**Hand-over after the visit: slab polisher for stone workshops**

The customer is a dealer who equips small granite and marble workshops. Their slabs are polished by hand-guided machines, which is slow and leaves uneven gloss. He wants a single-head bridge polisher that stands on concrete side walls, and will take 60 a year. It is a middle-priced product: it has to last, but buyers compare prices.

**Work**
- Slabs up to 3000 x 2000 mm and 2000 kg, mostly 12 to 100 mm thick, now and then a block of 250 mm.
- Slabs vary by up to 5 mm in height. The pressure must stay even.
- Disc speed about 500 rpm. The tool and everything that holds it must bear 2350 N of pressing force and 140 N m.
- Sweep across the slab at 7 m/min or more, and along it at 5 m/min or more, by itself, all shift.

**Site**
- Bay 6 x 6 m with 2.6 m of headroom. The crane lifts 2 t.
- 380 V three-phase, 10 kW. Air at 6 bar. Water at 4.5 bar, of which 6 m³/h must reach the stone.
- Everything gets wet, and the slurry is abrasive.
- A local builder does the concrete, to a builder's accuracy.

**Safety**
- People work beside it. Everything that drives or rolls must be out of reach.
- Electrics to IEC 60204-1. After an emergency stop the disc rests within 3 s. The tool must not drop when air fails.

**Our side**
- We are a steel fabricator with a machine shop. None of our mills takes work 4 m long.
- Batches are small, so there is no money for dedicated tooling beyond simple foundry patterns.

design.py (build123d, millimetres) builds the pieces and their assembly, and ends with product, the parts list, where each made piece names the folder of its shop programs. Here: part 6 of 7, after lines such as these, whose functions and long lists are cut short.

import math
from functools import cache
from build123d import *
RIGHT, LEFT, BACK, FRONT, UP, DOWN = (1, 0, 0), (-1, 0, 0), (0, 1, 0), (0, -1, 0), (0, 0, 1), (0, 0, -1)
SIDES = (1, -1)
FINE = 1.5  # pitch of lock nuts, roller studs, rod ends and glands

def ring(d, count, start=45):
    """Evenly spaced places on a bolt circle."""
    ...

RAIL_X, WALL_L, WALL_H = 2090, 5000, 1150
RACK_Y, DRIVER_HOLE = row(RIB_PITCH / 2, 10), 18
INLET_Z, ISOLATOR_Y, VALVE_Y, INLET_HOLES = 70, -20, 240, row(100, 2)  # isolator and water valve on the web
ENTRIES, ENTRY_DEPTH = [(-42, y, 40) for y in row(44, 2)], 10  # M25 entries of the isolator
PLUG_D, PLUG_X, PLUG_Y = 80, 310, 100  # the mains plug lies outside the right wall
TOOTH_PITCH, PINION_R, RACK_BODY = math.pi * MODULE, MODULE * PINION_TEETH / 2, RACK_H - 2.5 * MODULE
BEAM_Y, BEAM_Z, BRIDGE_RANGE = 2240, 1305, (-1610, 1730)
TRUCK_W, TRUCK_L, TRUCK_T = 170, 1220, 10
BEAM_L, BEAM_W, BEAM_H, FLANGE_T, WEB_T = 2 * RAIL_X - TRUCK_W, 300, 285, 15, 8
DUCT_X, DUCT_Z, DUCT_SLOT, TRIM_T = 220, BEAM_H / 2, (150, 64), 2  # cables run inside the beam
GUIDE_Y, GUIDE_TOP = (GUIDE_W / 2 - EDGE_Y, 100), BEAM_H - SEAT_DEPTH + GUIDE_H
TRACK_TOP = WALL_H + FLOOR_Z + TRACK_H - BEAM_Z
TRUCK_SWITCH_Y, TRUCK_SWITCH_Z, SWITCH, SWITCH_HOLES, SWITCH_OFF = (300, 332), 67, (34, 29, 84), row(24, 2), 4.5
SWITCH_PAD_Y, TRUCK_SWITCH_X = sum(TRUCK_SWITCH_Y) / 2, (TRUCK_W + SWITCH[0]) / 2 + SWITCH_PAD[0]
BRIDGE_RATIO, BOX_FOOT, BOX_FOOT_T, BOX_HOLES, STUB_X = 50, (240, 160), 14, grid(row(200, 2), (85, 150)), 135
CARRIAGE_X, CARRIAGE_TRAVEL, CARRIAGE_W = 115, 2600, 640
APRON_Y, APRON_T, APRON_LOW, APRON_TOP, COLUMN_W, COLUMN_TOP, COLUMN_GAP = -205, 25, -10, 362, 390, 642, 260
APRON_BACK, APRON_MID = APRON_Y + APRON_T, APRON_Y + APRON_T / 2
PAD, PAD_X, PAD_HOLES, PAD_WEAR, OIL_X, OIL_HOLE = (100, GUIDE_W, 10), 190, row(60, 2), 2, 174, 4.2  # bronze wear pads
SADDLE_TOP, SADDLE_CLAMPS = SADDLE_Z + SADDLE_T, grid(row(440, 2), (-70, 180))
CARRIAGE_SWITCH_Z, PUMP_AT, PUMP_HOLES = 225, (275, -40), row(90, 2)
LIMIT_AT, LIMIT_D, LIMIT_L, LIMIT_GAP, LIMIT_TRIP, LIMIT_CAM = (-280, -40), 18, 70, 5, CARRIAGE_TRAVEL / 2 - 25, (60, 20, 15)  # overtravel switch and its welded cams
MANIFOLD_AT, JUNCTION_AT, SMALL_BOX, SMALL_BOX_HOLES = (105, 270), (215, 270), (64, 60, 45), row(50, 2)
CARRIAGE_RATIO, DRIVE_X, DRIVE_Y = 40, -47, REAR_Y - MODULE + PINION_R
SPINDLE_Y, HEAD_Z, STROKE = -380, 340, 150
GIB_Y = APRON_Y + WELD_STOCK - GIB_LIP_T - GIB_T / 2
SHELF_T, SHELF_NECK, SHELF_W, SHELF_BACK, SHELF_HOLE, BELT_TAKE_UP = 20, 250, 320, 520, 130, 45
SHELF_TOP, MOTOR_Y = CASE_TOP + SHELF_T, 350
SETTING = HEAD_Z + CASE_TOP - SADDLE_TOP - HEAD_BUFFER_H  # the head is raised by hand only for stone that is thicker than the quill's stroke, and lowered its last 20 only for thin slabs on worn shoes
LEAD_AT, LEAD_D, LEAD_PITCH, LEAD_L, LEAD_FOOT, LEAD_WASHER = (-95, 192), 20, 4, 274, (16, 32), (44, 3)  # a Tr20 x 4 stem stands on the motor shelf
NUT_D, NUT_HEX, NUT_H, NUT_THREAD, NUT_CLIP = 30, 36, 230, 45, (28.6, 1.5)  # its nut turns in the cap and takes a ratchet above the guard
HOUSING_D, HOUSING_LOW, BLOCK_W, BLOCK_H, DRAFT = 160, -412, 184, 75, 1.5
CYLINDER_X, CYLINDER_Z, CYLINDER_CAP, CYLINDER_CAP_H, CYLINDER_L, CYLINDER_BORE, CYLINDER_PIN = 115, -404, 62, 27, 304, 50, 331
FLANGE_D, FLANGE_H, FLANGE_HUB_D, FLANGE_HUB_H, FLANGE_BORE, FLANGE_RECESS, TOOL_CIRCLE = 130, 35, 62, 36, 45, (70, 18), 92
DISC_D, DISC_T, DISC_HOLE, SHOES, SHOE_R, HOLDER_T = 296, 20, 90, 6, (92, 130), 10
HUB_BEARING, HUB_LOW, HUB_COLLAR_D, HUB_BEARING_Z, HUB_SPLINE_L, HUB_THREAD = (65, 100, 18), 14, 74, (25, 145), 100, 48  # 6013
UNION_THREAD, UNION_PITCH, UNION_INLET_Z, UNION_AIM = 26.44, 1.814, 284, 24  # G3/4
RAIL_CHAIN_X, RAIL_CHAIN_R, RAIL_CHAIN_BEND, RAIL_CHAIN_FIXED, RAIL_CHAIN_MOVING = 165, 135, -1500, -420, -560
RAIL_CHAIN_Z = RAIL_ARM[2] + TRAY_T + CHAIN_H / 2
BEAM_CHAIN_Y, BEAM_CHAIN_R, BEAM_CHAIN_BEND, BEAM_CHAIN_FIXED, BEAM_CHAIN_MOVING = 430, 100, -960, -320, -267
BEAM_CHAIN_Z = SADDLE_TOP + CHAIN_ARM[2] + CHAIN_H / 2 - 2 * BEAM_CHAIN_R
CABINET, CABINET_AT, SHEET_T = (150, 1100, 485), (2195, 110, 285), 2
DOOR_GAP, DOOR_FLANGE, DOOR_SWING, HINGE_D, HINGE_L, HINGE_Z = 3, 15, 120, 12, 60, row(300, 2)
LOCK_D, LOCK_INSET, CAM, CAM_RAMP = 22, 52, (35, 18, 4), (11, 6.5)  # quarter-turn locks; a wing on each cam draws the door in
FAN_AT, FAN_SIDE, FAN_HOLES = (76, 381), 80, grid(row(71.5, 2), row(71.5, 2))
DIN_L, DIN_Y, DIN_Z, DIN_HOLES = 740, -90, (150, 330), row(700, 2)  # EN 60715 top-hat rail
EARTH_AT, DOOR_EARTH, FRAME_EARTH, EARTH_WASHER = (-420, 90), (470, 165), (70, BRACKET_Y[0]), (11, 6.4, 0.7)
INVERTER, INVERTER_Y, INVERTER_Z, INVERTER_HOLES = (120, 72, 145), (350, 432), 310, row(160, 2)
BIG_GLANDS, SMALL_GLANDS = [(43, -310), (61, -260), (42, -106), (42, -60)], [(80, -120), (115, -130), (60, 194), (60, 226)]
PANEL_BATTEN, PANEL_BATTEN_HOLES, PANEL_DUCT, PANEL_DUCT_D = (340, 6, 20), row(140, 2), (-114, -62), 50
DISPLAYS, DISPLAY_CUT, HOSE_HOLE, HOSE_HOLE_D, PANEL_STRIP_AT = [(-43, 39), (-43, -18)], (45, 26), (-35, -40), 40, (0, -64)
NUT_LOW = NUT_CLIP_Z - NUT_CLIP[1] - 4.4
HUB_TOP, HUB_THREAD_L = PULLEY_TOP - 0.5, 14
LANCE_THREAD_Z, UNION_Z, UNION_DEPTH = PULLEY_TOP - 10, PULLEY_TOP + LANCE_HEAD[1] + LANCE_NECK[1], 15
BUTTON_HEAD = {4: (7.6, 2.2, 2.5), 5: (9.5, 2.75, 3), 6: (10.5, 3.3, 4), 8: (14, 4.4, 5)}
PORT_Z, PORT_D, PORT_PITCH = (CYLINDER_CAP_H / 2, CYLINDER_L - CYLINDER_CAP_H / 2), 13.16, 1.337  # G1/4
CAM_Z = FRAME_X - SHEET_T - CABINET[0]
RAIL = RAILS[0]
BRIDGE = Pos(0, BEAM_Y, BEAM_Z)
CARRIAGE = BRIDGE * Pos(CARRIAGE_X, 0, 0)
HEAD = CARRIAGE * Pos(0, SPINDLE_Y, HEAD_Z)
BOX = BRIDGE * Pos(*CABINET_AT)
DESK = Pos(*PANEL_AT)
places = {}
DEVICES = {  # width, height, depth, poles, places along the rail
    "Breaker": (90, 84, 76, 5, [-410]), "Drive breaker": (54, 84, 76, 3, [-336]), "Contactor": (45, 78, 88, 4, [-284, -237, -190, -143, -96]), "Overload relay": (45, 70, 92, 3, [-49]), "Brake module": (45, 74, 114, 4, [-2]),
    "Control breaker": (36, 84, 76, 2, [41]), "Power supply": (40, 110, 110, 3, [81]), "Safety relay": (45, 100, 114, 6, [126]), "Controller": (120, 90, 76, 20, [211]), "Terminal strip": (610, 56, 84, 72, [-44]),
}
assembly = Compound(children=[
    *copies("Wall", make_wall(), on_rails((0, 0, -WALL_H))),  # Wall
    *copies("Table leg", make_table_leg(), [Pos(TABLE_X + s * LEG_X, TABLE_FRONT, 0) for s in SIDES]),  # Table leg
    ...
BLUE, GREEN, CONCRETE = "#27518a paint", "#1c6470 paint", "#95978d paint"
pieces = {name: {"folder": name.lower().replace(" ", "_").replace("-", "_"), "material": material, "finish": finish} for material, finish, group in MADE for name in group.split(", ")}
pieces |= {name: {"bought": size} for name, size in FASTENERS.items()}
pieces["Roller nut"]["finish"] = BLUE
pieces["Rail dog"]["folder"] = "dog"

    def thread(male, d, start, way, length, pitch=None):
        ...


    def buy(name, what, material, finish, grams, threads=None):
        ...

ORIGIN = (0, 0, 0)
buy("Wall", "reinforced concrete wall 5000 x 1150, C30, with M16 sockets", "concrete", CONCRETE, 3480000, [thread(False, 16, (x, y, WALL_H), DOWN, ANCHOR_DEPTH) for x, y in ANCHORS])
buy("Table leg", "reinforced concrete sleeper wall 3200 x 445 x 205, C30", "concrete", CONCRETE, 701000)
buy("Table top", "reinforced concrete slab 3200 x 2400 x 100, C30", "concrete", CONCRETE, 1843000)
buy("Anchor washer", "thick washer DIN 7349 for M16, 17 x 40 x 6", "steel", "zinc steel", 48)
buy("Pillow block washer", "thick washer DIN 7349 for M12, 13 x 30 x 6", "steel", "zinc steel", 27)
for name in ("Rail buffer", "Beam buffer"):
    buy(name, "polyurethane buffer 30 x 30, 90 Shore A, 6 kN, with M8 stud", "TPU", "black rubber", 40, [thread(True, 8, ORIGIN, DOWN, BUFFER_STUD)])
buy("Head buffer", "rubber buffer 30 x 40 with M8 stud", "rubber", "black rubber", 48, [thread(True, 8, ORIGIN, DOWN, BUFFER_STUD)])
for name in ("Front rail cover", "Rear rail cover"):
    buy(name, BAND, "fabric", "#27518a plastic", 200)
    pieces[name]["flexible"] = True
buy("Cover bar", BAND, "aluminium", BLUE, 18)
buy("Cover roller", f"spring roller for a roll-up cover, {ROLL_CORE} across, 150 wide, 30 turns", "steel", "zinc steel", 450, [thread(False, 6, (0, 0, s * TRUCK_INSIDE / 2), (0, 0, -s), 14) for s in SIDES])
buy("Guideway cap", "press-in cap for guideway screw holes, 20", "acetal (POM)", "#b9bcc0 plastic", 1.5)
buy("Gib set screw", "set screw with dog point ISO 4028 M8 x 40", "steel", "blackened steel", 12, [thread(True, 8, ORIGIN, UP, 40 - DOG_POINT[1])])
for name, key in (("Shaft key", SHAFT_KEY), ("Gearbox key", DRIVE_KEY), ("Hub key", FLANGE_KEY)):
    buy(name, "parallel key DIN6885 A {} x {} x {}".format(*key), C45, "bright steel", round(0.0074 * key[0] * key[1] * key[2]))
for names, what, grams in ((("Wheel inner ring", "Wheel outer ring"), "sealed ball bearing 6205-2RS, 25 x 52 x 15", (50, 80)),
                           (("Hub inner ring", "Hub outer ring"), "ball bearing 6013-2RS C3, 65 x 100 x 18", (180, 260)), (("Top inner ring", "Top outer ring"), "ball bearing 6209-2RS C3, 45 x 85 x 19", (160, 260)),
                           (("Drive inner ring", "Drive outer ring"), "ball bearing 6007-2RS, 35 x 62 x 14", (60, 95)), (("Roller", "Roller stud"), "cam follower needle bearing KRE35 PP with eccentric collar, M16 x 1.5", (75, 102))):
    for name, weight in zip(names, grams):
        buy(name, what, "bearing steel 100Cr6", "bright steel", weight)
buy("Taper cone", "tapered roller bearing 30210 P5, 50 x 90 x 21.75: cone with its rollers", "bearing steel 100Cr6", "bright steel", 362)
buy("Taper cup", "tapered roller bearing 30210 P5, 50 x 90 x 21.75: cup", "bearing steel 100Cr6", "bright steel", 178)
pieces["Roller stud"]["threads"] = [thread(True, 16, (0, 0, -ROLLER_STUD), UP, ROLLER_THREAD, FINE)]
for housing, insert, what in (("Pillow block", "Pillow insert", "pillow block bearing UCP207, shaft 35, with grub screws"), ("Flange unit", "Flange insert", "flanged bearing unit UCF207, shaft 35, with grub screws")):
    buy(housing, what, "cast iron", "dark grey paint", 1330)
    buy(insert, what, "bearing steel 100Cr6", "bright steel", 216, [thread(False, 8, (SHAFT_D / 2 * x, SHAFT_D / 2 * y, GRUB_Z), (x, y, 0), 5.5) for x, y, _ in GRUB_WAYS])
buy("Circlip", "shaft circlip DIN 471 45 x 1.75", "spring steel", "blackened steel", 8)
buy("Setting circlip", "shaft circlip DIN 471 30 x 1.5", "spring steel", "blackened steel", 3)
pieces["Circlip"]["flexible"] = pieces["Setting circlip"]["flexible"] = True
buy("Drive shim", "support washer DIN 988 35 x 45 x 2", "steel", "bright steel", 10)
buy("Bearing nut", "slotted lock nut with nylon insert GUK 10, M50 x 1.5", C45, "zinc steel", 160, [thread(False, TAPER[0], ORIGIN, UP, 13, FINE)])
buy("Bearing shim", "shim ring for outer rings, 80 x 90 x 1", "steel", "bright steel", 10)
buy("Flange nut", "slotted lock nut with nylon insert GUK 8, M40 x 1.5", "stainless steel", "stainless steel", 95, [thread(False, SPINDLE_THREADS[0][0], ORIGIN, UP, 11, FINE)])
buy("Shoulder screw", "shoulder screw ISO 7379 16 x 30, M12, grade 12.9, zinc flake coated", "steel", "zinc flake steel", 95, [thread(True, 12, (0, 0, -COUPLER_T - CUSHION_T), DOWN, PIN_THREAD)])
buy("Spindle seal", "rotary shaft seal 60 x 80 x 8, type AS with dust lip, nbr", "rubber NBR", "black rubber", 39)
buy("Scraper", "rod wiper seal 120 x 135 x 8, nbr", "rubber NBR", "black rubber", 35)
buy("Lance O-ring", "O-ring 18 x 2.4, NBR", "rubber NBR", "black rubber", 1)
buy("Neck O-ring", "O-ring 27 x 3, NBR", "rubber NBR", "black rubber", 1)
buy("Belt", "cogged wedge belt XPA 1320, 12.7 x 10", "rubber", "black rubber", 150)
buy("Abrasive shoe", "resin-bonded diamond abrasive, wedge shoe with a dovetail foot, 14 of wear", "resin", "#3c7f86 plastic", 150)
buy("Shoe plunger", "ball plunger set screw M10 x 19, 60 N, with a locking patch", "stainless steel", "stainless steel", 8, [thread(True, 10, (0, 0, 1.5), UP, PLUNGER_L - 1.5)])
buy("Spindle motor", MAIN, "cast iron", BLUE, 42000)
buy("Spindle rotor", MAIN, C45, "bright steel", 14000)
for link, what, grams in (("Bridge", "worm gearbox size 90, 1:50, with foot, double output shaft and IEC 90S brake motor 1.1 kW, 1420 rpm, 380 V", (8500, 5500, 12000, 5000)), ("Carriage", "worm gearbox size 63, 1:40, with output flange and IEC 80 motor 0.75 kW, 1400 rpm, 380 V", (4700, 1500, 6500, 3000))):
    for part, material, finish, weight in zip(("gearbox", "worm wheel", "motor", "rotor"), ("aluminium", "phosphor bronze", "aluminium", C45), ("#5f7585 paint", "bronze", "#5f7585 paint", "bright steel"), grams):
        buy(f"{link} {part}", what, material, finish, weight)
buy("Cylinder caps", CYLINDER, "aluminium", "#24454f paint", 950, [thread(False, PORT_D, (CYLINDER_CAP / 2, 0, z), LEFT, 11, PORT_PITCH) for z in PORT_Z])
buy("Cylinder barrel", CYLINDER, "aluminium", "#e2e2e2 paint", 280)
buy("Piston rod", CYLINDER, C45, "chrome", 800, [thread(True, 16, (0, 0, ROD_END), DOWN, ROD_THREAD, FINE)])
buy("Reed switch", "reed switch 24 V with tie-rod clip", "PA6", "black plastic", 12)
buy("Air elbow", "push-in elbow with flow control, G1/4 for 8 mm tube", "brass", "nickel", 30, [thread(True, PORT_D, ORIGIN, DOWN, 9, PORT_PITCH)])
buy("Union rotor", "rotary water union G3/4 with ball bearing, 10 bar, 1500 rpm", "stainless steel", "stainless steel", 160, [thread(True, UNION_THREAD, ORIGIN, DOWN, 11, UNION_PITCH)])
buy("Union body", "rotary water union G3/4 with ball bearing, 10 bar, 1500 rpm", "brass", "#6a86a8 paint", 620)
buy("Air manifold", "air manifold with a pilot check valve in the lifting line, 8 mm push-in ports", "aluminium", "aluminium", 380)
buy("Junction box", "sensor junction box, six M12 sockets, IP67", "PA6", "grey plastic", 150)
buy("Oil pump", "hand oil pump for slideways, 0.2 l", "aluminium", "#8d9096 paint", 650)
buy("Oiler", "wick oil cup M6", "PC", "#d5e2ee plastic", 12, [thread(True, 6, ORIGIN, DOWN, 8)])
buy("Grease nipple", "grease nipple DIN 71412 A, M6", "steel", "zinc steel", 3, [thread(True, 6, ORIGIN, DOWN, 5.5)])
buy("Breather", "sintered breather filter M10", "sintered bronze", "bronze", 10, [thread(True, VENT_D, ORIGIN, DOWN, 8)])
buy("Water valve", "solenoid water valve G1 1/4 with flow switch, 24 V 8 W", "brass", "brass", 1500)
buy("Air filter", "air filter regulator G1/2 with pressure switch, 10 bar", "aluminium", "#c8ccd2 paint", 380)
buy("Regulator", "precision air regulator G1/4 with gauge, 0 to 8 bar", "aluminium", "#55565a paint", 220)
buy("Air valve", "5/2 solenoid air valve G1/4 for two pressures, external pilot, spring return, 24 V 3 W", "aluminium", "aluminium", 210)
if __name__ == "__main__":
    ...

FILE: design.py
    for name, radius, grams in (("Rail chain", RAIL_CHAIN_R, 3400), ("Beam chain", BEAM_CHAIN_R, 2400)):
        for part, weight in ((name, grams), (f"{name} end", 45)):
            buy(part, f"cable chain 100 x 38, bend radius {radius}, with end brackets and tie combs", "PA6", "black plastic", weight)
    for name in ("Truck switch", "Carriage switch"):
        buy(name, "inductive proximity switch with turnable head, range 10 mm, normally closed, 24 V, IP67", "PBT-GF30", "#d9b46a plastic", 110)
    buy("Overtravel switch", "fail-safe inductive switch M18 x 1, range 8 mm, two outputs, 24 V, IP67", "brass", "nickel", 70, [thread(True, LIMIT_D, ORIGIN, UP, LIMIT_L - 10, 1)])
    buy("Switch nut", "hex lock nut M18 x 1", "brass", "nickel", 6, [thread(False, LIMIT_D, ORIGIN, UP, 4, 1)])
    buy("Mains plug", "mains plug IEC 60309, 400 V 32 A, 3P + N + E, IP67", "PA6", "#c0283c plastic", 300)
    buy("Isolator", "enclosed lockable isolator, 3 poles, 400 V 32 A, IP65, with supply terminals", "PC", "grey plastic", 380, [thread(False, 25, p, RIGHT, ENTRY_DEPTH, FINE) for p in ENTRIES])
    buy("Inlet gland", "cable gland M25 x 1.5, IP68", "PA6", "grey plastic", 25, [thread(True, 25, ORIGIN, DOWN, 9, FINE)])
    for name, what, grams in (("Breaker", "circuit breaker with residual-current trip, 4 poles, 400 V 32 A, type B 30 mA", 650), ("Drive breaker", "circuit breaker 3 poles, 400 V 10 A", 330),
                              ("Control breaker", "circuit breaker 2 poles, 400 V 2 A", 220), ("Contactor", "contactor 3 poles with a mirror contact, 400 V 32 A, coil 24 V", 450), ("Overload relay", "electronic overload relay 7 to 10 A with a 4 to 20 mA load output", 200),
                              ("Brake module", "DC injection brake module, 400 V 36 A, for motors to 7.5 kW", 500),
                              ("Power supply", "DIN rail power supply 400 V to 24 V 5 A", 600), ("Safety relay", "two-channel safety relay 24 V, three input pairs, instant and delayed outputs, feedback loop", 320),
                              ("Controller", "PLC 24 V, 24 inputs, 16 relay outputs, 2 analogue inputs, 4 analogue outputs", 480), ("Terminal strip", "DIN rail terminal row, 72 ways, 41 A, with earth terminals", 900)):
        buy(name, f"{what}, with rail clip", "PA6", "light grey plastic", grams)
    buy("Inverter", "frequency inverter 400 V 1.5 kW 3.8 A, with its own fan, a brake output and safe torque off", "PC", "dark grey plastic", 1100)
    buy("DIN rail", "top-hat rail EN 60715 35 x 7.5, 740 long", "galvanised steel DX51D", "zinc steel", 255)
    buy("Fan", "fan 80 x 25, 24 V 2 W", "PBT-GF30", "#b9b6ae plastic", 85, [thread(False, 4, (x, y, 0), UP, 25) for x, y in FAN_HOLES])
    buy("Fan guard", "finger guard for 80 mm fan", "steel", "chrome", 25)
    buy("Fan filter", "filter mat G4 in a frame, for an 80 mm fan", "PA6", "#55565a plastic", 15)
    buy("Outlet filter", "clip-in outlet filter with louvres and mat, IP54, cut-out 92 x 92", "ABS", "grey plastic", 70)
    buy("Door seal", "self-adhesive closed-cell EPDM foam seal 15 x 21", "foam", "black rubber", 130)
    buy("Fixed hinge", "pin half of a weld-on lift-off flag hinge 12 x 60 with a stop at 120 degrees, 30 kg a pair", "steel", BLUE, 42)
    buy("Moving hinge", "socket half of a weld-on lift-off flag hinge 12 x 60, 30 kg a pair", "steel", BLUE, 32)
    buy("Door lock", "quarter-turn cabinet lock with a 7 mm square, IP65", "zinc", "chrome", 35, [thread(True, LOCK_D, ORIGIN, DOWN, 16, FINE)])
    buy("Lock spindle", "quarter-turn cabinet lock with a 7 mm square, IP65", "zinc", "chrome", 18, [thread(False, 5, (0, 0, CAM_Z - CAM[2] + 0.2), UP, 11)])
    buy("Door lock nut", "hex lock nut M22 x 1.5", "steel", "zinc steel", 8, [thread(False, LOCK_D, ORIGIN, UP, 4, FINE)])
    buy("Lock cam", "cam 35 with a lead-in wing, for a quarter-turn lock", "steel", "zinc steel", 20)
    buy("Earth washer", "serrated lock washer DIN 6798 A, 6.4", "steel", "zinc steel", 0.3)
    for name, m in (("Big gland", 25), ("Small gland", 16)):
        buy(name, f"cable gland M{m} x 1.5, IP68", "PA6", "grey plastic", m, [thread(True, m, ORIGIN, DOWN, 9, FINE)])
        buy(f"{name} nut", f"hex lock nut M{m} x 1.5", "PA6", "grey plastic", 3, [thread(False, m, ORIGIN, UP, 4, FINE)])
    for name, d in (("Grommet", HOSE_HOLE_D), ("Duct grommet", PANEL_DUCT_D)):
        buy(name, f"rubber grommet for a {d} mm hole", "rubber", "black rubber", 6)
    for name, t in (("Web edge trim", WEB_T), ("Truck edge trim", TRUCK_T)):
        buy(name, f"rubber grommet strip for {t} mm plate", "rubber", "black rubber", 20)
    for name, what, colour in (("Selector", "selector switch head 22 mm", "#4b4f58"), ("Speed knob", "potentiometer head 22 mm, 5 kOhm", "#c3c8d2"), ("Green button", "push button head 22 mm, green", "#2f7580"), ("Red button", "push button head 22 mm, red", "#b03040"),
                               ("Stop button", "emergency stop button head 22 mm, twist release", "#c0283c"), ("Key switch", "key switch head 22 mm", "#9a9aa0")):
        buy(name, what, "PA6", f"{colour} plastic", 20, [thread(True, 22, ORIGIN, DOWN, 13, FINE)])
    buy("Contact block", "holder with two contact blocks for 22 mm heads, 24 V 3 A", "PA6", "grey plastic", 32, [thread(False, 22, (0, 0, -SHEET_T), DOWN, 13, FINE)])
    buy("Display", "clip-in panel meter 45 x 26, 24 V", "PC", "#4a4450 plastic", 40)
    buy("Lamp", "clip-in pilot lamp 8 mm, 24 V", "PC", "#9fb0d8 plastic", 6)
    buy("Panel strip", "two-tier terminal strip, 34 ways, 10 A", "PA6", "grey plastic", 60)
    pieces["Setting screw"]["threads"] = [thread(True, LEAD_D, (0, 0, LEAD_L), DOWN, LEAD_L - SHELF_T, LEAD_PITCH), thread(True, LEAD_FOOT[0], (0, 0, -SHELF_T), UP, LEAD_FOOT[1])]
    pieces["Setting nut"]["threads"] = [thread(False, LEAD_D, (0, 0, NUT_LOW), UP, NUT_THREAD, LEAD_PITCH)]
    pieces["Water lance"]["threads"] = [thread(True, HUB_THREAD, (0, 0, LANCE_THREAD_Z), UP, 7.5, FINE)]
    pieces["Spline hub"]["threads"] = [thread(False, HUB_THREAD, (0, 0, HUB_TOP), DOWN, HUB_THREAD_L, FINE)]

    def each(text):
        """Copies by name: "Gib, Belt 2, Roller 1-4" gives all gibs, the second belt and four rollers."""
        found = []
        for item in text.split(", "):
            name, _, numbers = item.rpartition(" ")
            if item in places:
                name, numbers = item, f"1-{len(places[item])}"
            first, last = (int(n) for n in (numbers.split("-") * 2)[:2])
            found += [f"{name}-{k}" for k in range(first, last + 1)]
        return found

    def place(copy):
        name, _, number = copy.rpartition("-")
        return places[name][int(number) - 1]

    def point(frame, *xyz):
        return [round(v, 3) for v in (frame * Pos(*xyz)).position]

    def axis_of(copy):
        return [round(v, 5) + 0 for v in Plane(place(copy)).z_dir]

    WHEELS, COVERS = each("Plain wheel, Guide wheel"), each("Front rail cover, Rear rail cover")
    bodies = {
        "base": [],
        "bridge": each("Beam bottom, Front web, Rear web, Diaphragm, Beam top, Beam band, Gearbox pad, Bearing arm, Tray arm, Beam tray, Beam stop, Beam buffer, Web edge trim, Guideway, Guideway screw, Roller strip, Strip screw, Beam rack, Beam rack screw, "
                       "Limit cam, Guideway cap, Front rail cover, Rear rail cover, Cover roller, Cover roller screw, Hold-down, Hold-down bolt, Switch pad, "
                       "Dog bar spacer 1, Dog bar 1, Dog bar screw 1-7, Dog, Dog jaw 1-4, Dog screw 1-8, Inner truck side, Outer truck side, Truck end, Rating plate end, Striker rib, Unit pad, Truck edge trim, Truck deck, Truck lid, Truck tongue, Beam washer, Beam bolt, Wiper, Wiper strip, Wiper screw, "
                       "Rating plate, Rating plate screw, Axle, Axle spacer, Axle keeper, Keeper screw, Wheel inner ring, Truck switch, Truck switch screw, Truck arm, Bridge gearbox, Bridge motor, Bridge gearbox bolt, Pillow block, Pillow block washer, Pillow block bolt, "
                       "Flange unit, Flange unit bolt, Right shaft guard, Left shaft guard, Shaft guard screw, Cabinet bracket, Cabinet shell, Cabinet front, Cabinet rear, Cabinet batten, Cabinet bolt, Cabinet frame, Door seal, Fixed hinge, Backplate, Backplate screw, "
                       "Earth screw 1, Earth screw 3, Earth washer 1, Earth washer 3, Earth nut 1, Fan filter, Outlet filter, DIN rail, DIN rail screw, Inverter, Inverter screw, "
                       "Fan, Fan guard, Fan screw, Big gland, Big gland nut, Small gland, Small gland nut, Beam chain, Rail chain end, Tray screw 3-4, Tray nut 3-4, Chain screw 1-2, " + ", ".join(DEVICES)),
        **{f"wheel {k + 1}": [wheel, *each(f"Wheel outer ring {2 * k + 1}-{2 * k + 2}")] for k, wheel in enumerate(WHEELS)},
        "cross shaft": each("Bridge worm wheel, Coupling, Coupling screw, Cross shaft, Shaft key 1-4, Pillow insert, Flange insert, Insert screw, Pinion 1-2, Pinion screw 1-2"),
        "bridge rotor": each("Bridge rotor"),
        "door": each("Cabinet door, Moving hinge, Door lock, Door lock nut, Earth screw 2, Earth washer 2, Earth nut 2"),
        **{f"lock {k}": each(f"Lock spindle {k}, Lock cam {k}, Cam screw {k}") for k in (1, 2, 3)},
        "carriage": each("Apron, Saddle, Cheek, Hose shield, Wear pad, Pad screw, Hook bar, Hook screw, Roller lug, Lug screw, Roller stud, Roller nut, Chain arm, Chain arm screw, Beam chain end, Chain screw 3-4, Gib, Gib lip, Gib screw, Oiler, Column cap, Cap screw, Guard post, "
                         "Lower guard, Upper guard, Guard screw, Head buffer, Carriage switch, Carriage switch screw, Oil pump, Pump screw, Air manifold, Junction box, Small box screw, Gearbox riser, Riser washer, Riser bolt, Gearbox flange screw, Gearbox flange nut, "
                         "Carriage gearbox, Carriage motor, Thrust washer, Way wiper, Way wiper strip, Way wiper screw, Overtravel switch, Switch nut, Gib strip, Gib set screw, Gib nut, Slide lock bolt, Bearing carrier, Drive outer ring, Pinion guard, Pinion guard screw, Roller guard, Roller guard screw"),
        **{f"roller {k + 1}": [roller] for k, roller in enumerate(each("Roller"))},
        "carriage pinion": each("Carriage worm wheel, Pinion shaft, Gearbox key, Drive inner ring, Drive shim, End washer, Shaft end screw, Shaft key 5, Pinion 3, Pinion screw 3"),
        "carriage rotor": each("Carriage rotor"),
        "setting nut": each("Setting nut, Setting circlip"),
        "head": each("Head plate, Floor plate, Head gusset, Motor shelf, Belt skirt, Cylinder hanger, Setting screw, Setting lock nut, Belt case, Belt case lid, Case screw, Spindle housing, Quill bush, Scraper, Grease nipple 1, Hub cartridge, Housing bolt, Hub outer ring, Union body, "
                     "Spindle motor, Motor bolt, Motor washer, Motor nut, Belt, Cylinder caps, Cylinder barrel, Reed switch, Air elbow, Clevis bolt, Clevis nut, Belt post, Belt floor, Belt floor screw, Jack screw, Jack nut, Breather"),
        "hub": each("Spline hub, Hub inner ring, Hub spacer, Hub key 1, Spindle pulley, Water lance, Lance O-ring, Grease nipple 3, Union rotor"),
        "spindle rotor": each("Spindle rotor, Motor pulley, Pulley screw"),
        "quill": each("Quill, Yoke, Piston rod, Rod nut, Quill nose, Grease nipple 2, Nose screw, Spindle seal, Bearing shim, Taper cup, Top outer ring"),
        "spindle": each("Spindle, Taper cone, Top inner ring, Circlip, Bearing spacer, Abutment ring, Bearing nut, Slinger, Tool flange, Hub key 2, Flange nut, Tool neck, Neck O-ring, Neck bolt, Coupler plate, Coupler screw, Cushion, Shoulder screw, Disc, Shoe holder, Abrasive shoe, Shoe bolt, Shoe plunger"),
    }

    def join(how, *pairs):
        """Each copy on the left of a pair with each on the right."""
        return [[a, b, how] for left, right in pairs for a in each(left) for b in each(right)]

    RAIL_ENDS, TRUCK_ENDS = {1: "Panel rail end, Rail end 1", 2: "Rail end 2-3"}, {1: "Truck end 1, Rating plate end", 2: "Truck end 2-3"}
    joins = [
        *join("glue", ("Table top", "Table leg")),  # it is bedded in mortar
        *join("glue", ("Door seal", "Cabinet frame")),
        # MAG fillet welds; TIG on the 2 mm sheet
        *[j for k in (1, 2) for j in join("weld", (f"Rail web {k}", f"Rail foot {k}, Rail trough {k}"), (f"Rail rib {12 * k - 11}-{12 * k}", f"Rail web {k}"), (RAIL_ENDS[k], f"Rail web {k}"), (f"Rail stop {k}, Rail stop {k + 2}", f"Rail trough {k}"),
                                          (f"{TRUCK_ENDS[k]}, Truck deck {2 * k - 1}-{2 * k}, Truck lid {k}", f"Inner truck side {k}, Outer truck side {k}"), (f"Truck tongue {2 * k - 1}-{2 * k}, Unit pad {k}", f"Inner truck side {k}"))],
        *[[rib, end, "weld"] for rib, end in zip(each("Striker rib"), each(", ".join(TRUCK_ENDS.values())))],
        *join("weld", ("Rail arm", "Rail foot 1, Rail tray"), ("Front web, Rear web", "Beam bottom, Beam top, Diaphragm"), ("Beam band", "Front web"), ("Gearbox pad, Bearing arm, Tray arm, Beam stop", "Rear web"), ("Beam stop, Limit cam", "Beam top"), ("Tray arm", "Beam tray"),
              ("Truck arm, Cabinet bracket", "Outer truck side 1"), ("Apron", "Saddle, Cheek, Hose shield"), ("Cheek", "Saddle"), ("Guard post", "Column cap, Lower guard"), ("Head plate", "Floor plate, Head gusset, Motor shelf"),
              ("Floor plate", "Head gusset, Cylinder hanger"), ("Motor shelf", "Belt skirt, Belt post"), ("Belt case", "Belt case lid"), ("Cabinet shell", "Cabinet front, Cabinet rear, Cabinet batten, Cabinet frame"),
              ("Cabinet frame", "Cabinet front, Cabinet rear"), ("Fixed hinge", "Cabinet rear"), ("Moving hinge", "Cabinet door"),
              ("Panel shell", "Panel left end, Panel right end, Panel batten")),
        *[[wheel, race, "press"] for k, wheel in enumerate(WHEELS) for race in bodies[f"wheel {k + 1}"][1:]],
        *join("press", ("Spindle housing", "Quill bush, Scraper"), ("Spline hub", "Hub inner ring"), ("Quill", "Taper cup 2"), ("Quill nose", "Spindle seal"), ("Spindle", "Taper cone, Top inner ring"), ("Pinion shaft", "Drive inner ring")),
        *[[cap, f"Guideway-{k % 2 + 1}", "press"] for k, cap in enumerate(each("Guideway cap"))],
        *[[band, end, "glue"] for name in ("Cover roller", "Cover bar") for band, end in zip(COVERS, each(name))],  # the bands come bonded to both
        *join("clamp", ("Terminal strip", "DIN rail 1"), (", ".join(list(DEVICES)[:-1]), "DIN rail 2"), ("Display, Lamp", "Panel shell"), ("Outlet filter", "Cabinet rear"), ("Reed switch", "Cylinder caps 1")),
    ]

    def hinge(name, on, copy):
        return {"name": name, "type": "hinge", "on": on, "moves": name, "at": point(place(copy), *ORIGIN), "axis": axis_of(copy)}

    CARRIAGE_RANGE = [s * CARRIAGE_TRAVEL / 2 - CARRIAGE_X for s in (-1, 1)]
    joints = [
        {"name": "bridge", "type": "slide", "on": "base", "moves": "bridge", "at": point(BRIDGE, 0, 0, TRACK_TOP), "axis": BACK, "range": BRIDGE_RANGE},
        {"name": "carriage", "type": "slide", "on": "bridge", "moves": "carriage", "at": point(CARRIAGE, 0, 0, GUIDE_TOP), "axis": RIGHT, "range": CARRIAGE_RANGE},
        {"name": "head", "type": "slide", "on": "carriage", "moves": "head", "at": point(HEAD, 0, GIB_Y - SPINDLE_Y, 0), "axis": UP, "range": [-SETTING, 0], "holds_by": ["Setting nut-1", "Setting screw-1"]},
        {"name": "quill", "type": "slide", "on": "head", "moves": "quill", "at": point(HEAD, 0, 0, HOUSING_LOW), "axis": UP, "range": [-STROKE, 0]},
        hinge("spindle", "quill", "Spindle-1"),  # runs anticlockwise from above, so that the union's drag tightens it and the lance; the tool flange has a key and a locked nut
        hinge("hub", "head", "Spline hub-1"),
        hinge("spindle rotor", "head", "Spindle rotor-1"),
        hinge("setting nut", "carriage", "Setting nut-1") | {"range": [0, SETTING * 360 / LEAD_PITCH], "holds_by": ["Setting nut-1", "Setting screw-1"]},  # turned with the slide's lock bolts slack
        hinge("door", "bridge", "Moving hinge-1") | {"range": [0, DOOR_SWING], "after": {f"lock {k}": 90 for k in (1, 2, 3)}, "holds_by": "hand"},
        *[hinge(f"lock {k}", "door", f"Lock spindle-{k}") | {"range": [0, 90], "holds_by": [f"Lock cam-{k}", "Cabinet frame-1"]} for k in (1, 2, 3)],
        hinge("cross shaft", "bridge", "Bridge worm wheel-1"),
        hinge("bridge rotor", "bridge", "Bridge rotor-1"),
        hinge("carriage pinion", "carriage", "Pinion shaft-1"),
        hinge("carriage rotor", "carriage", "Carriage rotor-1"),
        *[hinge(f"wheel {k + 1}", "bridge", wheel) for k, wheel in enumerate(WHEELS)],
        *[hinge(f"roller {k + 1}", "carriage", roller) for k, roller in enumerate(each("Roller"))],
    ]
    ROLL = -math.degrees(1 / PINION_R)
    couples = [
        {"follows": "cross shaft", "drive": "bridge", "ratio": ROLL, "between": ["Pinion-1", "Rail rack-1"]},
        {"follows": "bridge rotor", "drive": "cross shaft", "ratio": BRIDGE_RATIO, "between": ["Bridge rotor-1", "Bridge worm wheel-1"], "unit": True},
        {"follows": "carriage pinion", "drive": "carriage", "ratio": ROLL, "between": ["Pinion-3", "Beam rack-1"]},
        {"follows": "carriage rotor", "drive": "carriage pinion", "ratio": CARRIAGE_RATIO, "between": ["Carriage rotor-1", "Carriage worm wheel-1"], "unit": True},
        {"follows": "head", "drive": "setting nut", "ratio": -LEAD_PITCH / 360, "between": ["Setting screw-1", "Setting nut-1"]},
        {"follows": "hub", "drive": "spindle", "ratio": 1, "between": ["Spline hub-1", "Spindle-1"]},
        {"follows": "spindle rotor", "drive": "hub", "between": ["Motor pulley-1", "Spindle pulley-1"], "belt": "Belt-2"},  # all three belts drive
        *[{"follows": f"wheel {k + 1}", "drive": "bridge", "between": [wheel, f"Track-{k // 2 + 1}"], "friction": True} for k, wheel in enumerate(WHEELS)],
        *[{"follows": f"roller {k + 1}", "drive": "carriage", "between": [f"Roller-{k + 1}", way], "friction": True} for k, way in enumerate(w for w in each("Guideway 2, Guideway 2, Roller strip") for _ in SIDES)],
    ]

    # Order of assembly

    def put(text, way=UP, travel=300):
        return {"put": [text] if text[0] == "@" else each(text), "from": way, "travel": travel}

    def along(text, travel=80):
        """Each copy comes along its own axis; those that point the same way share a step."""
        ways = {}
        for copy in each(text):
            ways.setdefault(tuple(axis_of(copy)), []).append(copy)
        return [{"put": group, "from": way, "travel": travel} for way, group in ways.items()]

    def by_way(text, *moves):
        return {"put": each(text), "path": moves}

    def start(text):
        return {"put": each(text)}

    def group(name, *steps):
        return {"group": name, "steps": list(steps)}

    def rail_steps(k, out):
        inward, own = tuple(-v for v in out), lambda name, n: f"{name} {n * (k - 1) + 1}-{n * k}"
        front, rear = each(RAIL_ENDS[k])[::1 if k == 1 else -1]
        return [
            group(f"rail {k}", start(f"Rail foot {k}"), put(f"Rail web {k}"), put(f"Rail trough {k}"), put(f"Rail rib {12 * k - 11}-{12 * k - 6}", out, 100), put(f"Rail rib {12 * k - 5}-{12 * k}", inward, 100),
                  put(f"Rail stop {k}, Rail stop {k + 2}"), {"put": [front], "from": FRONT, "travel": 50}, {"put": [rear], "from": BACK, "travel": 50}, *([put("Rail arm", out), put("Rail tray")] if k == 1 else []),
                  *along(f"Rail buffer {k}, Rail buffer {k + 2}", 30), put(f"Track {k}"), *along(own("Track screw", 7)), put(f"Rail rack {k}"), *along(own("Rail rack screw", len(RACK_Y)), 40)),
            put(f"@rail {k}"),  # Rails are levelled on shims and grouted, and the tracks shimmed straight; shims and grout are left out
            *[by_way(f"{name} {n + 1}-{n + 7}", (0, 0, lift), (s * 130 * out[0], 0, 0), (0, 0, 300)) for n, s in ((14 * k - 14, -1), (14 * k - 7, 1)) for name, lift in (("Anchor washer", 45), ("Anchor bolt", 92))]]

    def truck_steps(k, out):
        inward, own = tuple(-v for v in out), lambda name, n: f"{name} {n * (k - 1) + 1}-{n * k}"
        rear, front = each(TRUCK_ENDS[k])
        steps = [start(f"Inner truck side {k}"), put(own("Truck tongue", 2), inward), put(f"Unit pad {k}", inward), put(own("Truck deck", 2), out), put(f"Truck lid {k}"), put(f"Outer truck side {k}", out), {"put": [front], "from": FRONT, "travel": 50}, {"put": [rear], "from": BACK, "travel": 50}]
        steps += [put(own("Striker rib", 2), DOWN), *([put("Truck arm, Cabinet bracket", out), *along("Truck edge trim", 20)] if k == 1 else [])]
        for n in (2 * k - 1, 2 * k):
            inner, outer = (f"Wheel inner ring {m}, Wheel outer ring {m}" for m in (2 * n - 1, 2 * n))
            steps += [group(f"wheel {n}", {"put": [WHEELS[n - 1]]}, put(inner, inward, 40), put(outer, out, 40)), put(f"@wheel {n}", DOWN), put(f"Axle spacer {2 * n - 1}-{2 * n}", DOWN), put(f"Axle {n}", out), put(f"Axle keeper {n}", UP, 30)]
        steps += [put(f"Cover roller {k}, Cover roller {k + 2}", DOWN), *along(", ".join(f"Cover roller screw {n}" for n in range(k, 9, 2)), 30)]
        return [group(f"truck {k}", *steps, *along(own("Keeper screw", 4)), put(f"Wiper {2 * k - 1}", BACK), put(f"Wiper {2 * k}", FRONT), put(f"Wiper strip {2 * k - 1}", BACK), put(f"Wiper strip {2 * k}", FRONT), *along(own("Wiper screw", 4)))]

    def shaft_steps(k, out):
        own = lambda name, n: f"{name} {n * (k - 1) + 1}-{n * k}"
        return [put(f"Coupling {k}", out), group(f"shaft {k}", start(f"Cross shaft {k}"), put(f"Pillow block {k}, Pillow insert {k}", out, 1200), put(f"Flange unit {k}, Flange insert {k}", out), key(f"Shaft key {2 * k - 1}"), key(f"Shaft key {2 * k}"),
                                                 put(f"Pinion {k}", out, 80), *along(f"Pinion screw {k}", 20)),
                put(f"@shaft {k}", out, 80), *along(own("Pillow block washer", 2), 20), *along(own("Pillow block bolt", 2)), *along(own("Coupling screw", 2), 20), put(f"@truck {k}", out), by_way(own("Flange unit bolt", 4), (-60 * out[0], 0, 0), (0, 800, 0)),
                *along(f"Insert screw {2 * k - 1}-{2 * k}, Insert screw {2 * k + 3}-{2 * k + 4}", 20)]

    def dog_steps(k, name, out):
        return [put(f"Dog bar spacer {k}", out), put(f"Dog bar {k}", out), *along(f"Dog bar screw {7 * k - 6}-{7 * k}"), put(f"Dog jaw {4 * k - 3}, Dog jaw {4 * k - 1}", UP, 20), put(f"Dog jaw {4 * k - 2}, Dog jaw {4 * k}", DOWN, 20),
                put(name, out), *along(f"Dog screw {8 * k - 7}-{8 * k}")]

    def key(text):
        return put(text, [round(v, 5) for v in Plane(place(each(text)[0])).x_dir], 30)

    def roller(k):
        return put(f"Roller stud {k}, Roller {k}", axis_of(f"Roller-{k}"), 40)

    order = [
        start("Wall, Table leg"), put("Table top"), *rail_steps(1, RIGHT), *rail_steps(2, LEFT), put("Isolator, Water valve", RIGHT), *along("Earth washer 4"), *along("Inlet screw, Earth screw 4"), *along("Inlet gland", 20), *dog_steps(2, "Rail dog", RIGHT),
        *truck_steps(1, RIGHT), *truck_steps(2, LEFT),
        group("bridge", start("Beam bottom"), put("Diaphragm"), put("Front web", FRONT), put("Rear web", BACK), put("Beam top"), put("Limit cam"), put("Beam band", FRONT), put("Gearbox pad, Bearing arm, Tray arm, Beam stop", BACK), put("Beam tray"),
              *along("Beam buffer, Web edge trim", 30), put("Guideway"), put("Beam rack"), put("Roller strip 1", DOWN), put("Roller strip 2", BACK), *along("Guideway screw, Beam rack screw"), *along("Strip screw", 30),
              put("Guideway cap", UP, 20), *dog_steps(1, "Dog", FRONT),
              put("Bridge gearbox, Bridge motor, Bridge rotor, Bridge worm wheel", BACK), *along("Bridge gearbox bolt"), *shaft_steps(1, RIGHT), *shaft_steps(2, LEFT),
              *[by_way(f"{name} {n}-{n + 1}", (0, 45, 0), (-100 * s, 0, 0), (0, 500, 0)) for name in ("Beam washer", "Beam bolt") for n, s in zip((1, 3), SIDES)], *along("Beam washer 5-8"), *along("Beam bolt 5-8"),
              put("Right shaft guard, Left shaft guard", BACK), *along("Shaft guard screw", 30),
              put("Rating plate", FRONT), put("Switch pad", RIGHT), put("Truck switch", RIGHT), *along("Rating plate screw, Truck switch screw")),
        put("@bridge"), put("Hold-down 1-2", LEFT, 60), put("Hold-down 3-4", RIGHT, 60), *along("Hold-down bolt", 50),
        put("Cover bar"), *[{"put": [band], "in_place": "wound"} for band in COVERS], *along("Cover bar screw", 20),
        group("carriage drive", start("Gearbox riser"), put("Bearing carrier"), put("Carriage gearbox, Carriage motor, Carriage rotor, Carriage worm wheel"),
              *[put(f"Gearbox flange nut {k + 1}", (x, y, 0), 40) for k, (x, y) in enumerate(ring(2, 4))], *along("Gearbox flange screw"),
              group("pinion shaft", start("Pinion shaft"), put("Drive inner ring, Drive outer ring", DOWN, 80), put("Drive shim", DOWN, 80), key("Shaft key 5"), key("Gearbox key"), put("Pinion 3", DOWN), put("End washer 2", DOWN),
                    *along("Shaft end screw 2, Pinion screw 3", 30)), put("@pinion shaft", DOWN), put("End washer 1"), *along("Shaft end screw 1")),
        group("carriage", start("Apron"), put("Saddle", BACK), put("Cheek", BACK), put("Hose shield", RIGHT), put("Wear pad", DOWN), *along("Pad screw"), *[roller(k) for k in (1, 2, 3, 4)], *along("Roller nut 1-4", 20), *along("Roller guard 1-4", 40), *along("Roller guard screw 1-8", 30), *along("Head buffer", 30), put("Chain arm, Oil pump, Air manifold, Junction box"),
              *along("Chain arm screw, Pump screw, Small box screw"), put("Overtravel switch"), *along("Switch nut", 40)),

        put("@carriage", UP, 500), group("hook bar", start("Hook bar"), roller(5), roller(6), *along("Roller nut 5-6", 20), *along("Roller guard 5-6", 40), *along("Roller guard screw 9-12", 30)), put("@hook bar", DOWN), *along("Hook screw"),
        *[step for k in (1, 2) for step in (group(f"lug {k}", start(f"Roller lug {k}"), roller(6 + k), *along(f"Roller nut {6 + k}", 20), *along(f"Roller guard {6 + k}", 40), *along(f"Roller guard screw {2 * k + 11}-{2 * k + 12}", 30)), put(f"@lug {k}", BACK, 150))], *along("Lug screw"), put("@carriage drive"), *along("Riser washer", 20), *along("Riser bolt", 50), by_way("Pinion guard", (0, 0, -60), (100, 0, 0), (0, 500, 0)), *along("Pinion guard screw", 30),
        put("Carriage switch 1", RIGHT), put("Carriage switch 2", LEFT), *along("Carriage switch screw"),
        *[put(f"{name} {n}-{n + 1}", way, 30) for name in ("Way wiper", "Way wiper strip") for n, way in ((1, RIGHT), (3, LEFT))], *along("Way wiper screw", 30),
        group("quill",
              group("spindle", start("Spindle"), put("Taper cone 1", UP, 700), put("Bearing spacer", UP, 700), put("Taper cone 2", UP, 700), put("Abutment ring", UP, 700), put("Bearing nut", UP, 700)),
              start("Quill"), put("Taper cup 2", DOWN, 120), put("@spindle", DOWN, 700), put("Taper cup 1", DOWN, 160), put("Top inner ring, Top outer ring"), put("Circlip"), put("Bearing shim", DOWN), put("Yoke", DOWN), group("nose", start("Quill nose"), put("Spindle seal", DOWN, 30), *along("Grease nipple 2", 20)), put("@nose", DOWN), *along("Nose screw")),
        group("head", start("Head plate"), put("Floor plate", FRONT), put("Head gusset"), put("Motor shelf", BACK), put("Belt skirt 1", DOWN), put("Belt skirt 2, Belt post, Cylinder hanger", DOWN),
              group("stem", start("Setting screw"), put("Setting lock nut", DOWN, 40)), put("@stem", UP, 40),
              group("housing", start("Spindle housing"), put("Quill bush 1", DOWN), put("Quill bush 2"), put("Scraper", DOWN, 30), *along("Grease nipple 1, Breather", 20)), put("@housing", DOWN, 100),
              group("cartridge", group("hub", start("Spline hub"), put("Hub inner ring 1, Hub outer ring 1")), start("Hub cartridge"), put("@hub", DOWN), put("Hub spacer"), put("Hub inner ring 2, Hub outer ring 2"), key("Hub key 1")), put("@cartridge", UP, 400), *along("Housing bolt", 200),
              put("Cylinder caps 1, Cylinder barrel 1, Piston rod 1", DOWN, 100), put("Cylinder caps 2, Cylinder barrel 2, Piston rod 2", DOWN, 100), put("Reed switch", (0.707, 0.707, 0), 30), *along("Clevis bolt"), *along("Clevis nut", 30), *along("Air elbow", 30),
              put("@quill", DOWN, 700), *along("Rod nut", 30), put("Spindle pulley"), group("lance", start("Water lance"), put("Lance O-ring", DOWN, 30), *along("Grease nipple 3", 20)), put("@lance"),
              group("motor", start("Spindle motor, Spindle rotor"), put("Motor pulley", DOWN, 100), *along("Pulley screw", 30)), put("@motor"), *along("Motor bolt", 60), *along("Motor washer", 30), *along("Motor nut", 30),
              *[{"put": [belt], "in_place": "wound"} for belt in each("Belt")], by_way("Belt floor", (0, 25, 0), (0, 0, -60)), *along("Belt floor screw", 30), group("case", start("Belt case"), put("Belt case lid")), put("@case"), *along("Case screw"),
              group("jack", start("Jack screw"), put("Jack nut", BACK, 80)), put("@jack", FRONT, 60), put("Union rotor, Union body")),
        put("Gib lip 1-2", FRONT), put("@head", UP, 900), *[put(f"{name} {k}", way) for name in ("Gib strip", "Gib") for k, way in ((1, RIGHT), (2, LEFT))], put("Gib lip 3", RIGHT), put("Gib lip 4", LEFT), *along("Gib screw"), *along("Oiler", 30),
        *along("Gib set screw, Slide lock bolt", 50), *along("Gib nut", 20),
        group("cap", start("Column cap"), put("Guard post"), put("Lower guard", FRONT), put("Thrust washer"), put("Setting nut", UP, 60), put("Setting circlip", DOWN, 20)), put("@cap", UP, 320), *along("Cap screw"), put("Upper guard"), *along("Guard screw"),
        put("Slinger", DOWN, 100), key("Hub key 2"), put("Tool flange", DOWN, 100), put("Flange nut", DOWN, 50), group("neck", start("Tool neck"), put("Neck O-ring", UP, 20)), put("@neck", DOWN, 50),
        *[by_way(f"Neck bolt {k + 1}", (0, 0, -40), (20 * x, 20 * y, 0)) for k, (x, y) in enumerate(ring(TOOL_CIRCLE, 4))],
        group("disc", start("Disc"), put("Shoe holder", DOWN), *along("Shoe bolt, Shoe plunger"), put("Cushion"), put("Coupler plate"), *along("Shoulder screw")), put("@disc", DOWN, 50), *along("Coupler screw"),
        *[by_way(f"Abrasive shoe {k + 1}", (-x, -y, 0), (0, 0, -40)) for k, (x, y) in enumerate(ring(72, SHOES, 180 / SHOES))],
        *[{"put": each(f"{name}, {name} end"), "in_place": "threaded"} for name in ("Rail chain", "Beam chain")], *along("Tray screw, Chain screw", 20), *along("Tray nut", 10),
        group("backplate", start("Backplate"), put("DIN rail", RIGHT), *along("Earth washer 1"), *along("DIN rail screw, Earth screw 1"), *along("Earth nut 1", 20), put(", ".join(DEVICES), FRONT, 800), put("Inverter", RIGHT), *along("Inverter screw")),
        group("cabinet", start("Cabinet shell"), put("Cabinet batten", RIGHT), put("Cabinet front", FRONT), put("Cabinet rear", BACK), put("Cabinet frame", RIGHT), put("Fixed hinge", BACK, 40), put("Door seal", RIGHT),
              *along("Big gland, Small gland", 30), *along("Big gland nut, Small gland nut", 20),
              put("Outlet filter", BACK, 30), put("Fan filter", BACK, 60), put("Fan", BACK, 60), put("Fan guard", FRONT), *along("Fan screw")),
        put("@cabinet"), *along("Earth washer 3", 30), *along("Cabinet bolt, Earth screw 3", 30), put("@backplate", RIGHT), *along("Backplate screw"),
        group("door", start("Cabinet door"), put("Moving hinge", RIGHT, 40), *along("Earth washer 2"), *along("Earth screw 2"), *along("Earth nut 2", 20), *[put(f"Door lock {k}, Lock spindle {k}", RIGHT, 40) for k in (1, 2, 3)], *along("Door lock nut", 30),
              put("Lock cam", LEFT, 20), *along("Cam screw", 20)),
        {"put": ["@door"], "turn": {"at": point(place("Fixed hinge-1"), *ORIGIN), "axis": UP, "angle": 100}, "path": [(0, 0, 30), (300, 0, 0)]},  # hung open, with its locks open
        group("panel", start("Panel shell"), put("Panel left end", LEFT), put("Panel right end", RIGHT), put("Panel batten", BACK), *along("Grommet", 20), *along("Selector, Speed knob, Green button, Red button, Stop button, Key switch, Display, Lamp"),
              by_way("Contact block 10", (-30, 0, 0), (0, 300, 0)), by_way("Contact block 1-9", (0, 14, 0), (0, 0, 10), (0, 300, 0)), group("panel back", start("Panel back"), *along("Duct grommet", 20), put("Panel strip", FRONT), *along("Panel strip screw")),
              put("Panel gasket", BACK), put("@panel back", BACK), *along("Panel screw")),
        put("@panel", FRONT), *along("Panel bolt"), put("Air filter, Regulator, Air valve", FRONT), *along("Air set screw"), put("Mains plug", RIGHT),
    ]

    # Cables and hoses. Those in the chains roll with them through the whole travel
    #
    # Supply rails
    #   380 V 3~, 25 A: mains plug > isolator > 5 x 6 mm2 in the rail chain > terminal strip > 32 A breaker > line contactors K1 and K2 in series
    #   24 V, 5 A: 32 A breaker > 2 A control breaker > power supply > safety relay, controller, coils, valves, sensors, fan
    #   air, 6 bar: site > filter > two regulators > 5/2 valve > two 8 mm hoses in both chains > manifold > cylinders
    #   water, 4.5 bar, 6 m3/h: site > solenoid valve > 19 mm hose in both chains > rotary union > lance > spindle > disc
    # Loads and inputs
    #   spindle motor, 15.4 A: K2 > star-delta contactors K3 to K5 > overload relay > 7 x 2.5 mm2 in the beam chain; K2 > brake module > two of these cores
    #   bridge motor, 2.7 A, and its brake: K2 > 10 A drive breaker > inverter 1 and its brake output > 6 x 1.5 mm2 in the beam
    #   carriage motor, 1.9 A: drive breaker > inverter 2 > 4 x 1.5 mm2 in the beam chain
    #   two truck switches, 3 x 0.34 mm2 each: the first to meet a dog reverses the bridge through the controller; if the second meets it too, the safety relay trips
    #   two carriage switches, two reed switches: junction box > 12 x 0.34 mm2 in the beam chain > controller inputs
    #   overtravel switch: junction box > the same cable > safety relay; the key switch lets the operator jog off it
    #   buttons, selectors, key, lamp, pressure switch, air valve, water valve: panel strip > 34 x 0.34 mm2 in the rail chain > controller
    #   speed knob (that cable) and the overload relay's load signal > analogue inputs; analogue outputs > both inverters' speed inputs, and the meters for speed and spindle load
    #   stop button: four cores of that cable > safety relay. At once it takes the torque off both inverters, drops K3 to K5 and the air valve, so that the quill lifts,
    #     and the brake module stops the disc in 2 s; after 3 s it drops K1 and K2, whose mirror contacts it checks before each reset
    #   fan: 24 V, always on
    #   earth: isolator > rail; terminal strip > backplate, door and bridge, and a core to each motor
    BLACK, GREY, EARTH, AIR, WATER = "black rubber", "grey plastic", "#7fa832 plastic", "#23467f plastic", "#2b3f58 rubber"

    def on(body, frame, *points):
        """Corners on a body; a fourth value is a bend's own radius."""
        return [(body, (frame * Pos(*p[:3])).position, p[3:]) for p in points]

    def cable(d, finish, corners):
        """Straight runs between the corners, bent at 3.3 diameters."""
        ways = [(b[1] - a[1]).normalized() for a, b in zip(corners, corners[1:])]
        through = [(*corners[0][:2], ways[0])]
        for (body, p, radius), a, b in zip(corners[1:], ways, ways[1:]):
            back = max([*radius, 3.3 * d]) * math.tan(math.radians(a.get_angle(b) / 2))
            through += [(body, p - a * back, a), (body, p + b * back, b)]
        through.append((*corners[-1][:2], ways[-1]))
        kept = [t for t, last in zip(through, [None, *through]) if not last or (t[1] - last[1]).length > 0.5]
        return {"d": d, "finish": finish, "through": [[body, [round(v, 2) for v in p], [round(v, 4) + 0 for v in way]] for body, p, way in kept]}

    rail, desk, beam, box, saddle, head = (lambda *points, f=f: on(*f, *points) for f in (("base", RAIL), ("base", DESK), ("bridge", BRIDGE), ("bridge", BOX), ("carriage", CARRIAGE), ("head", HEAD)))
    CHAIN_TOP, BEAM_TOP = RAIL_CHAIN_Z + 2 * RAIL_CHAIN_R + WALL_H - BEAM_Z, BEAM_CHAIN_Z + 2 * BEAM_CHAIN_R
    STRIP_LOW, STRIP_HIGH, SADDLE_LAY = DIN_Z[0] - 28, DIN_Z[0] + 28, SADDLE_TOP + 8

    def rail_chain_run(lane):
        x, apex = RAIL_CHAIN_X + lane, RAIL_CHAIN_BEND - RAIL_CHAIN_R
        return rail((x, apex, RAIL_CHAIN_Z, RAIL_CHAIN_R), (x, apex, RAIL_CHAIN_Z + 2 * RAIL_CHAIN_R, RAIL_CHAIN_R)) + beam((RAIL_X + x, RAIL_CHAIN_MOVING + WALL_L / 2 - BEAM_Y, CHAIN_TOP))

    def beam_chain_run(lane):
        """Through the beam, out of its rear web and round the chain."""
        y, apex = BEAM_CHAIN_Y + lane, BEAM_CHAIN_BEND - BEAM_CHAIN_R
        return beam((lane - DUCT_X, lane, CHAIN_TOP), (lane - DUCT_X, y, BEAM_CHAIN_Z), (apex, y, BEAM_CHAIN_Z, BEAM_CHAIN_R), (apex, y, BEAM_TOP, BEAM_CHAIN_R)) + saddle((BEAM_CHAIN_MOVING, y, BEAM_TOP))

    def beside_rail(x, z, loop_y, loop_z, lane):
        """From the panel along the rail's foot, and round into the chain."""
        return rail((x, -2380, z), (x, -800, z), (x, -500, loop_z), (x, loop_y, loop_z), (RAIL_CHAIN_X + lane, loop_y, RAIL_CHAIN_Z)) + rail_chain_run(lane)

    def from_strip(gland, z):
        """From the cabinet's terminals down through a gland, to a height on the bridge."""
        x, y = gland
        return box(*([(62, y, STRIP_LOW), (62, y, 92), (x, y, 35)] if x > 70 else [(x, y, STRIP_LOW)]), (x, y, z - CABINET_AT[2]))

    def wire(d, x, top, start, end):
        """A loop between two units in the cabinet, each given as y and z."""
        return cable(d, GREY, box((x, *start), (x, start[0], top), (x, end[0], top), (x, *end)))

    def strip_run(d, x, z, y, end):
        """From the terminal at y, along the gap between the rails, to the underside of a unit."""
        return cable(d, GREY, box((x, y, STRIP_HIGH), *([(x, y, z), (x, end[0], z)] if y != end[0] else []), (x, *end)))

    def foot_of(name, dy=0):
        return DEVICES[name][4][0] + dy, DIN_Z[1] - DEVICES[name][1] / 2

    def top_of(name, k=0, dy=0):
        return DEVICES[name][4][k] + dy, DIN_Z[1] + DEVICES[name][1] / 2

    def over_shoulder(x):
        return saddle((x, -100, SADDLE_LAY), (x, -160, APRON_TOP + 12))

    TRUCK_X, ELBOW_X, ELBOW_Z = RAIL_X + RAIL_CHAIN_X, CYLINDER_X + CYLINDER_CAP / 2 + 14, [CYLINDER_Z + z + 22 for z in PORT_Z]
    AIM, INVERTER_TOP, INVERTER_LOW = math.radians(UNION_AIM), INVERTER_Z + INVERTER[2] / 2, INVERTER_Z - INVERTER[2] / 2
    ENTRY_Y, (FEED_OUT, FEED_IN) = ISOLATOR_Y + ENTRIES[0][0] + ENTRY_DEPTH, [INLET_Z + y for _, y, _ in ENTRIES]
    STRIP_END, EARTH_HEAD = DEVICES["Terminal strip"][4][0] - DEVICES["Terminal strip"][0] / 2, BUTTON_HEAD[6][1] + EARTH_WASHER[2]
    MANIFOLD_FEEDS = {(1, 205): [(100, 240), (100, 190), (205, 190)], (1, 215): [(120, 240), (120, 203), (215, 203)], (-1, 205): [(82, 300), (82, 345), (-205, 345)], (-1, 215): [(128, 300), (128, 356), (-215, 356)]}
    cables = [
        # supply, control and water from the rail to the bridge
        cable(18, BLACK, rail((PLUG_X, PLUG_Y, PLUG_D / 2 - WALL_H), (PLUG_X, -180, PLUG_D / 2 - WALL_H), (240, -180, FEED_IN), (45, -180, FEED_IN), (45, ENTRY_Y, FEED_IN))),
        cable(18, BLACK, rail((45, ENTRY_Y, FEED_OUT), (45, -125, FEED_OUT), (RAIL_CHAIN_X + 1, -270, RAIL_CHAIN_Z)) + rail_chain_run(1) + from_strip(BIG_GLANDS[1], CHAIN_TOP)[::-1]),
        cable(14, GREY, desk((-42, -52, -68), (-125, -52, -68), (-125, 30, -68)) + beside_rail(78, 16, -305, 96, -17) + from_strip(BIG_GLANDS[0], CHAIN_TOP)[::-1]),
        cable(25, WATER, rail((45, VALVE_Y - 44, INLET_Z), (45, 160, INLET_Z), (RAIL_CHAIN_X + 28, -20, RAIL_CHAIN_Z)) + rail_chain_run(28) + beam((TRUCK_X + 28, 28, CHAIN_TOP)) + beam_chain_run(28)
              + saddle((152, BEAM_CHAIN_Y + 28, BEAM_TOP), (152, BEAM_CHAIN_Y + 28, 645)) + head((152, 152 / math.tan(AIM), UNION_INLET_Z), (50 * math.sin(AIM), 50 * math.cos(AIM), UNION_INLET_Z))),
        cable(6, GREY, desk((-42, -26, -72), (-112, -26, -76), (-112, 30, -76)) + rail((106, -2300, 12), (106, 40, 12), (106, 40, 100), (45, 110, 100), (45, 150, 108), (45, VALVE_Y - 20, 108))),
        # air
        *[cable(8, AIR, desk((-213, -35, z0), (x, -35, z1), (x, 20, z1)) + beside_rail(lay, 13, -365, 78, lane) + beam((TRUCK_X + lane, lane, CHAIN_TOP)) + beam_chain_run(lane) + saddle((port, BEAM_CHAIN_Y + lane, BEAM_TOP), (port, 300, BEAM_TOP)))
          for z0, x, z1, lay, lane, port in ((-47, -120, -55, 90, -38, 95), (-37, -111, -46, 98.5, -29, 115))],
        cable(8, GREY, desk((-333, -35, 37), (-365, -35, 37), (-365, -55, -100), (-243, -55, -100), (-243, -30, -57))),
        *[cable(8, GREY, desk(*ends)) for ends in (((-291, -24, 36), (-283, -24, 36)), ((-241, -24, 45), (-235, -24, 45)), ((-262, -24, 27), (-262, -24, -23)), ((-220, -24, 27), (-220, -24, -23)))],
        *[cable(8, AIR, saddle(*[(*p, SADDLE_LAY) for p in feed]) + over_shoulder(s * x) + saddle((s * x, -252, APRON_TOP + 12))
                + head(*[(s * px, y, z) for px, y, z in ([(x, 118, 140), (180, 0, 140), (180, 0, -20), (ELBOW_X, 0, -60), (ELBOW_X, 0, ELBOW_Z[1])] if x == 205 else [(x, 118, 130), (228, 40, 130), (228, 40, -200), (ELBOW_X, 0, -330), (ELBOW_X, 0, ELBOW_Z[0])])]))
          for (s, x), feed in MANIFOLD_FEEDS.items()],
        # motors
        cable(16, BLACK, from_strip(BIG_GLANDS[2], CHAIN_TOP) + beam_chain_run(4) + saddle((-140, BEAM_CHAIN_Y + 4, BEAM_TOP), (-140, BEAM_CHAIN_Y + 4, 663)) + head((-140, MOTOR_Y + 41, 323))),
        cable(12, BLACK, from_strip(BIG_GLANDS[3], CHAIN_TOP) + beam((DUCT_X, 50, CHAIN_TOP), (DUCT_X, 493, 225), (46, 493, 225))),
        cable(10, BLACK, from_strip(SMALL_GLANDS[0], 164) + beam_chain_run(-10) + saddle((-215, BEAM_CHAIN_Y - 10, BEAM_TOP), (-215, BEAM_CHAIN_Y - 10, 550), (-215, 291, 550), (-274, 291, 550))),
        # sensors
        cable(8, GREY, from_strip(SMALL_GLANDS[1], 164) + beam_chain_run(-20) + saddle((JUNCTION_AT[0], BEAM_CHAIN_Y - 20, BEAM_TOP), (JUNCTION_AT[0], 300, BEAM_TOP))),
        *[cable(5, BLACK, from_strip(gland, 225) + beam(*[(RAIL_X + TRUCK_SWITCH_X, y + SWITCH_OFF, z) for z in (170, TRUCK_SWITCH_Z + 50)])) for gland, y in zip(SMALL_GLANDS[2:], TRUCK_SWITCH_Y)],
        *[cable(5, BLACK, saddle(*[(*p, SADDLE_LAY) for p in feed], (s * 250, -150, 405), *[(s * (CARRIAGE_W + SWITCH[0]) / 2, APRON_MID + SWITCH_OFF, z) for z in (405, CARRIAGE_SWITCH_Z + 50)]))
          for s, feed in ((1, [(247, 270), (316, 270), (316, -115)]), (-1, [(195, 300), (195, 366), (-230, 366), (-230, -90)]))],
        *[cable(4, BLACK, saddle((x, 240, SADDLE_LAY)) + over_shoulder(x) + saddle((x, -236, APRON_TOP + 12)) + head((x, 134, 150), (x - 35, 85, 150), (x - 35, 85, z), (143, 85, z), (143, 34, z)))
          for x, z in ((225, CYLINDER_Z + CYLINDER_CAP_H + 30 + STROKE), (231, CYLINDER_Z + CYLINDER_CAP_H + 30))],
        cable(5, BLACK, saddle(*[(*p, SADDLE_LAY + 6) for p in ((235, 300), (235, 366), (-230, 366), (-230, 30))], (-262, 0, 405), (*LIMIT_AT, 405), (*LIMIT_AT, BEAM_H + LIMIT_CAM[2] + LIMIT_GAP + LIMIT_L))),
        # oil to the four pads
        *[cable(4, "copper", saddle((x, PUMP_AT[1] + 33, SADDLE_TOP + 21), *[(*p, SADDLE_TOP + 21) for p in ((x, y), *way)], (*way[-1], SADDLE_TOP)))
          for x, y, way in ((255, 40, [(OIL_X, 40), (OIL_X, GUIDE_Y[0])]), (263, GUIDE_Y[1], [(OIL_X, GUIDE_Y[1])]), (271, 120, [(-145, 120), (-145, 70), (-OIL_X, 30), (-OIL_X, GUIDE_Y[0])]),
                            (279, 132, [(-OIL_X, 132), (-OIL_X, GUIDE_Y[1])]))],
        # in the cabinet
        cable(14, GREY, box((56, BIG_GLANDS[1][1], STRIP_HIGH), (56, BIG_GLANDS[1][1], 205), (56, foot_of("Breaker", -10)[0], 260), (56, *foot_of("Breaker", -10)))),
        strip_run(10, 42, 215, BIG_GLANDS[0][1], foot_of("Controller", -15)), strip_run(5, 24, 205, BIG_GLANDS[0][1], foot_of("Safety relay")), strip_run(6, 32, 225, SMALL_GLANDS[1][1], foot_of("Controller", -40)),
        strip_run(10, 53, 235, BIG_GLANDS[2][1], foot_of("Overload relay")), strip_run(9, 63, 0, BIG_GLANDS[2][1], (BIG_GLANDS[2][1], foot_of("Contactor")[1])),
        strip_run(8, 63, 206, BIG_GLANDS[3][1], (INVERTER_Y[0], INVERTER_LOW)), strip_run(8, 72, 206, SMALL_GLANDS[0][1], (INVERTER_Y[1], INVERTER_LOW)),
        strip_run(6, 53, 0, foot_of("Power supply")[0], foot_of("Power supply")), *[strip_run(5, 53, 0, y, (y, foot_of("Controller")[1])) for _, y in SMALL_GLANDS[2:]],
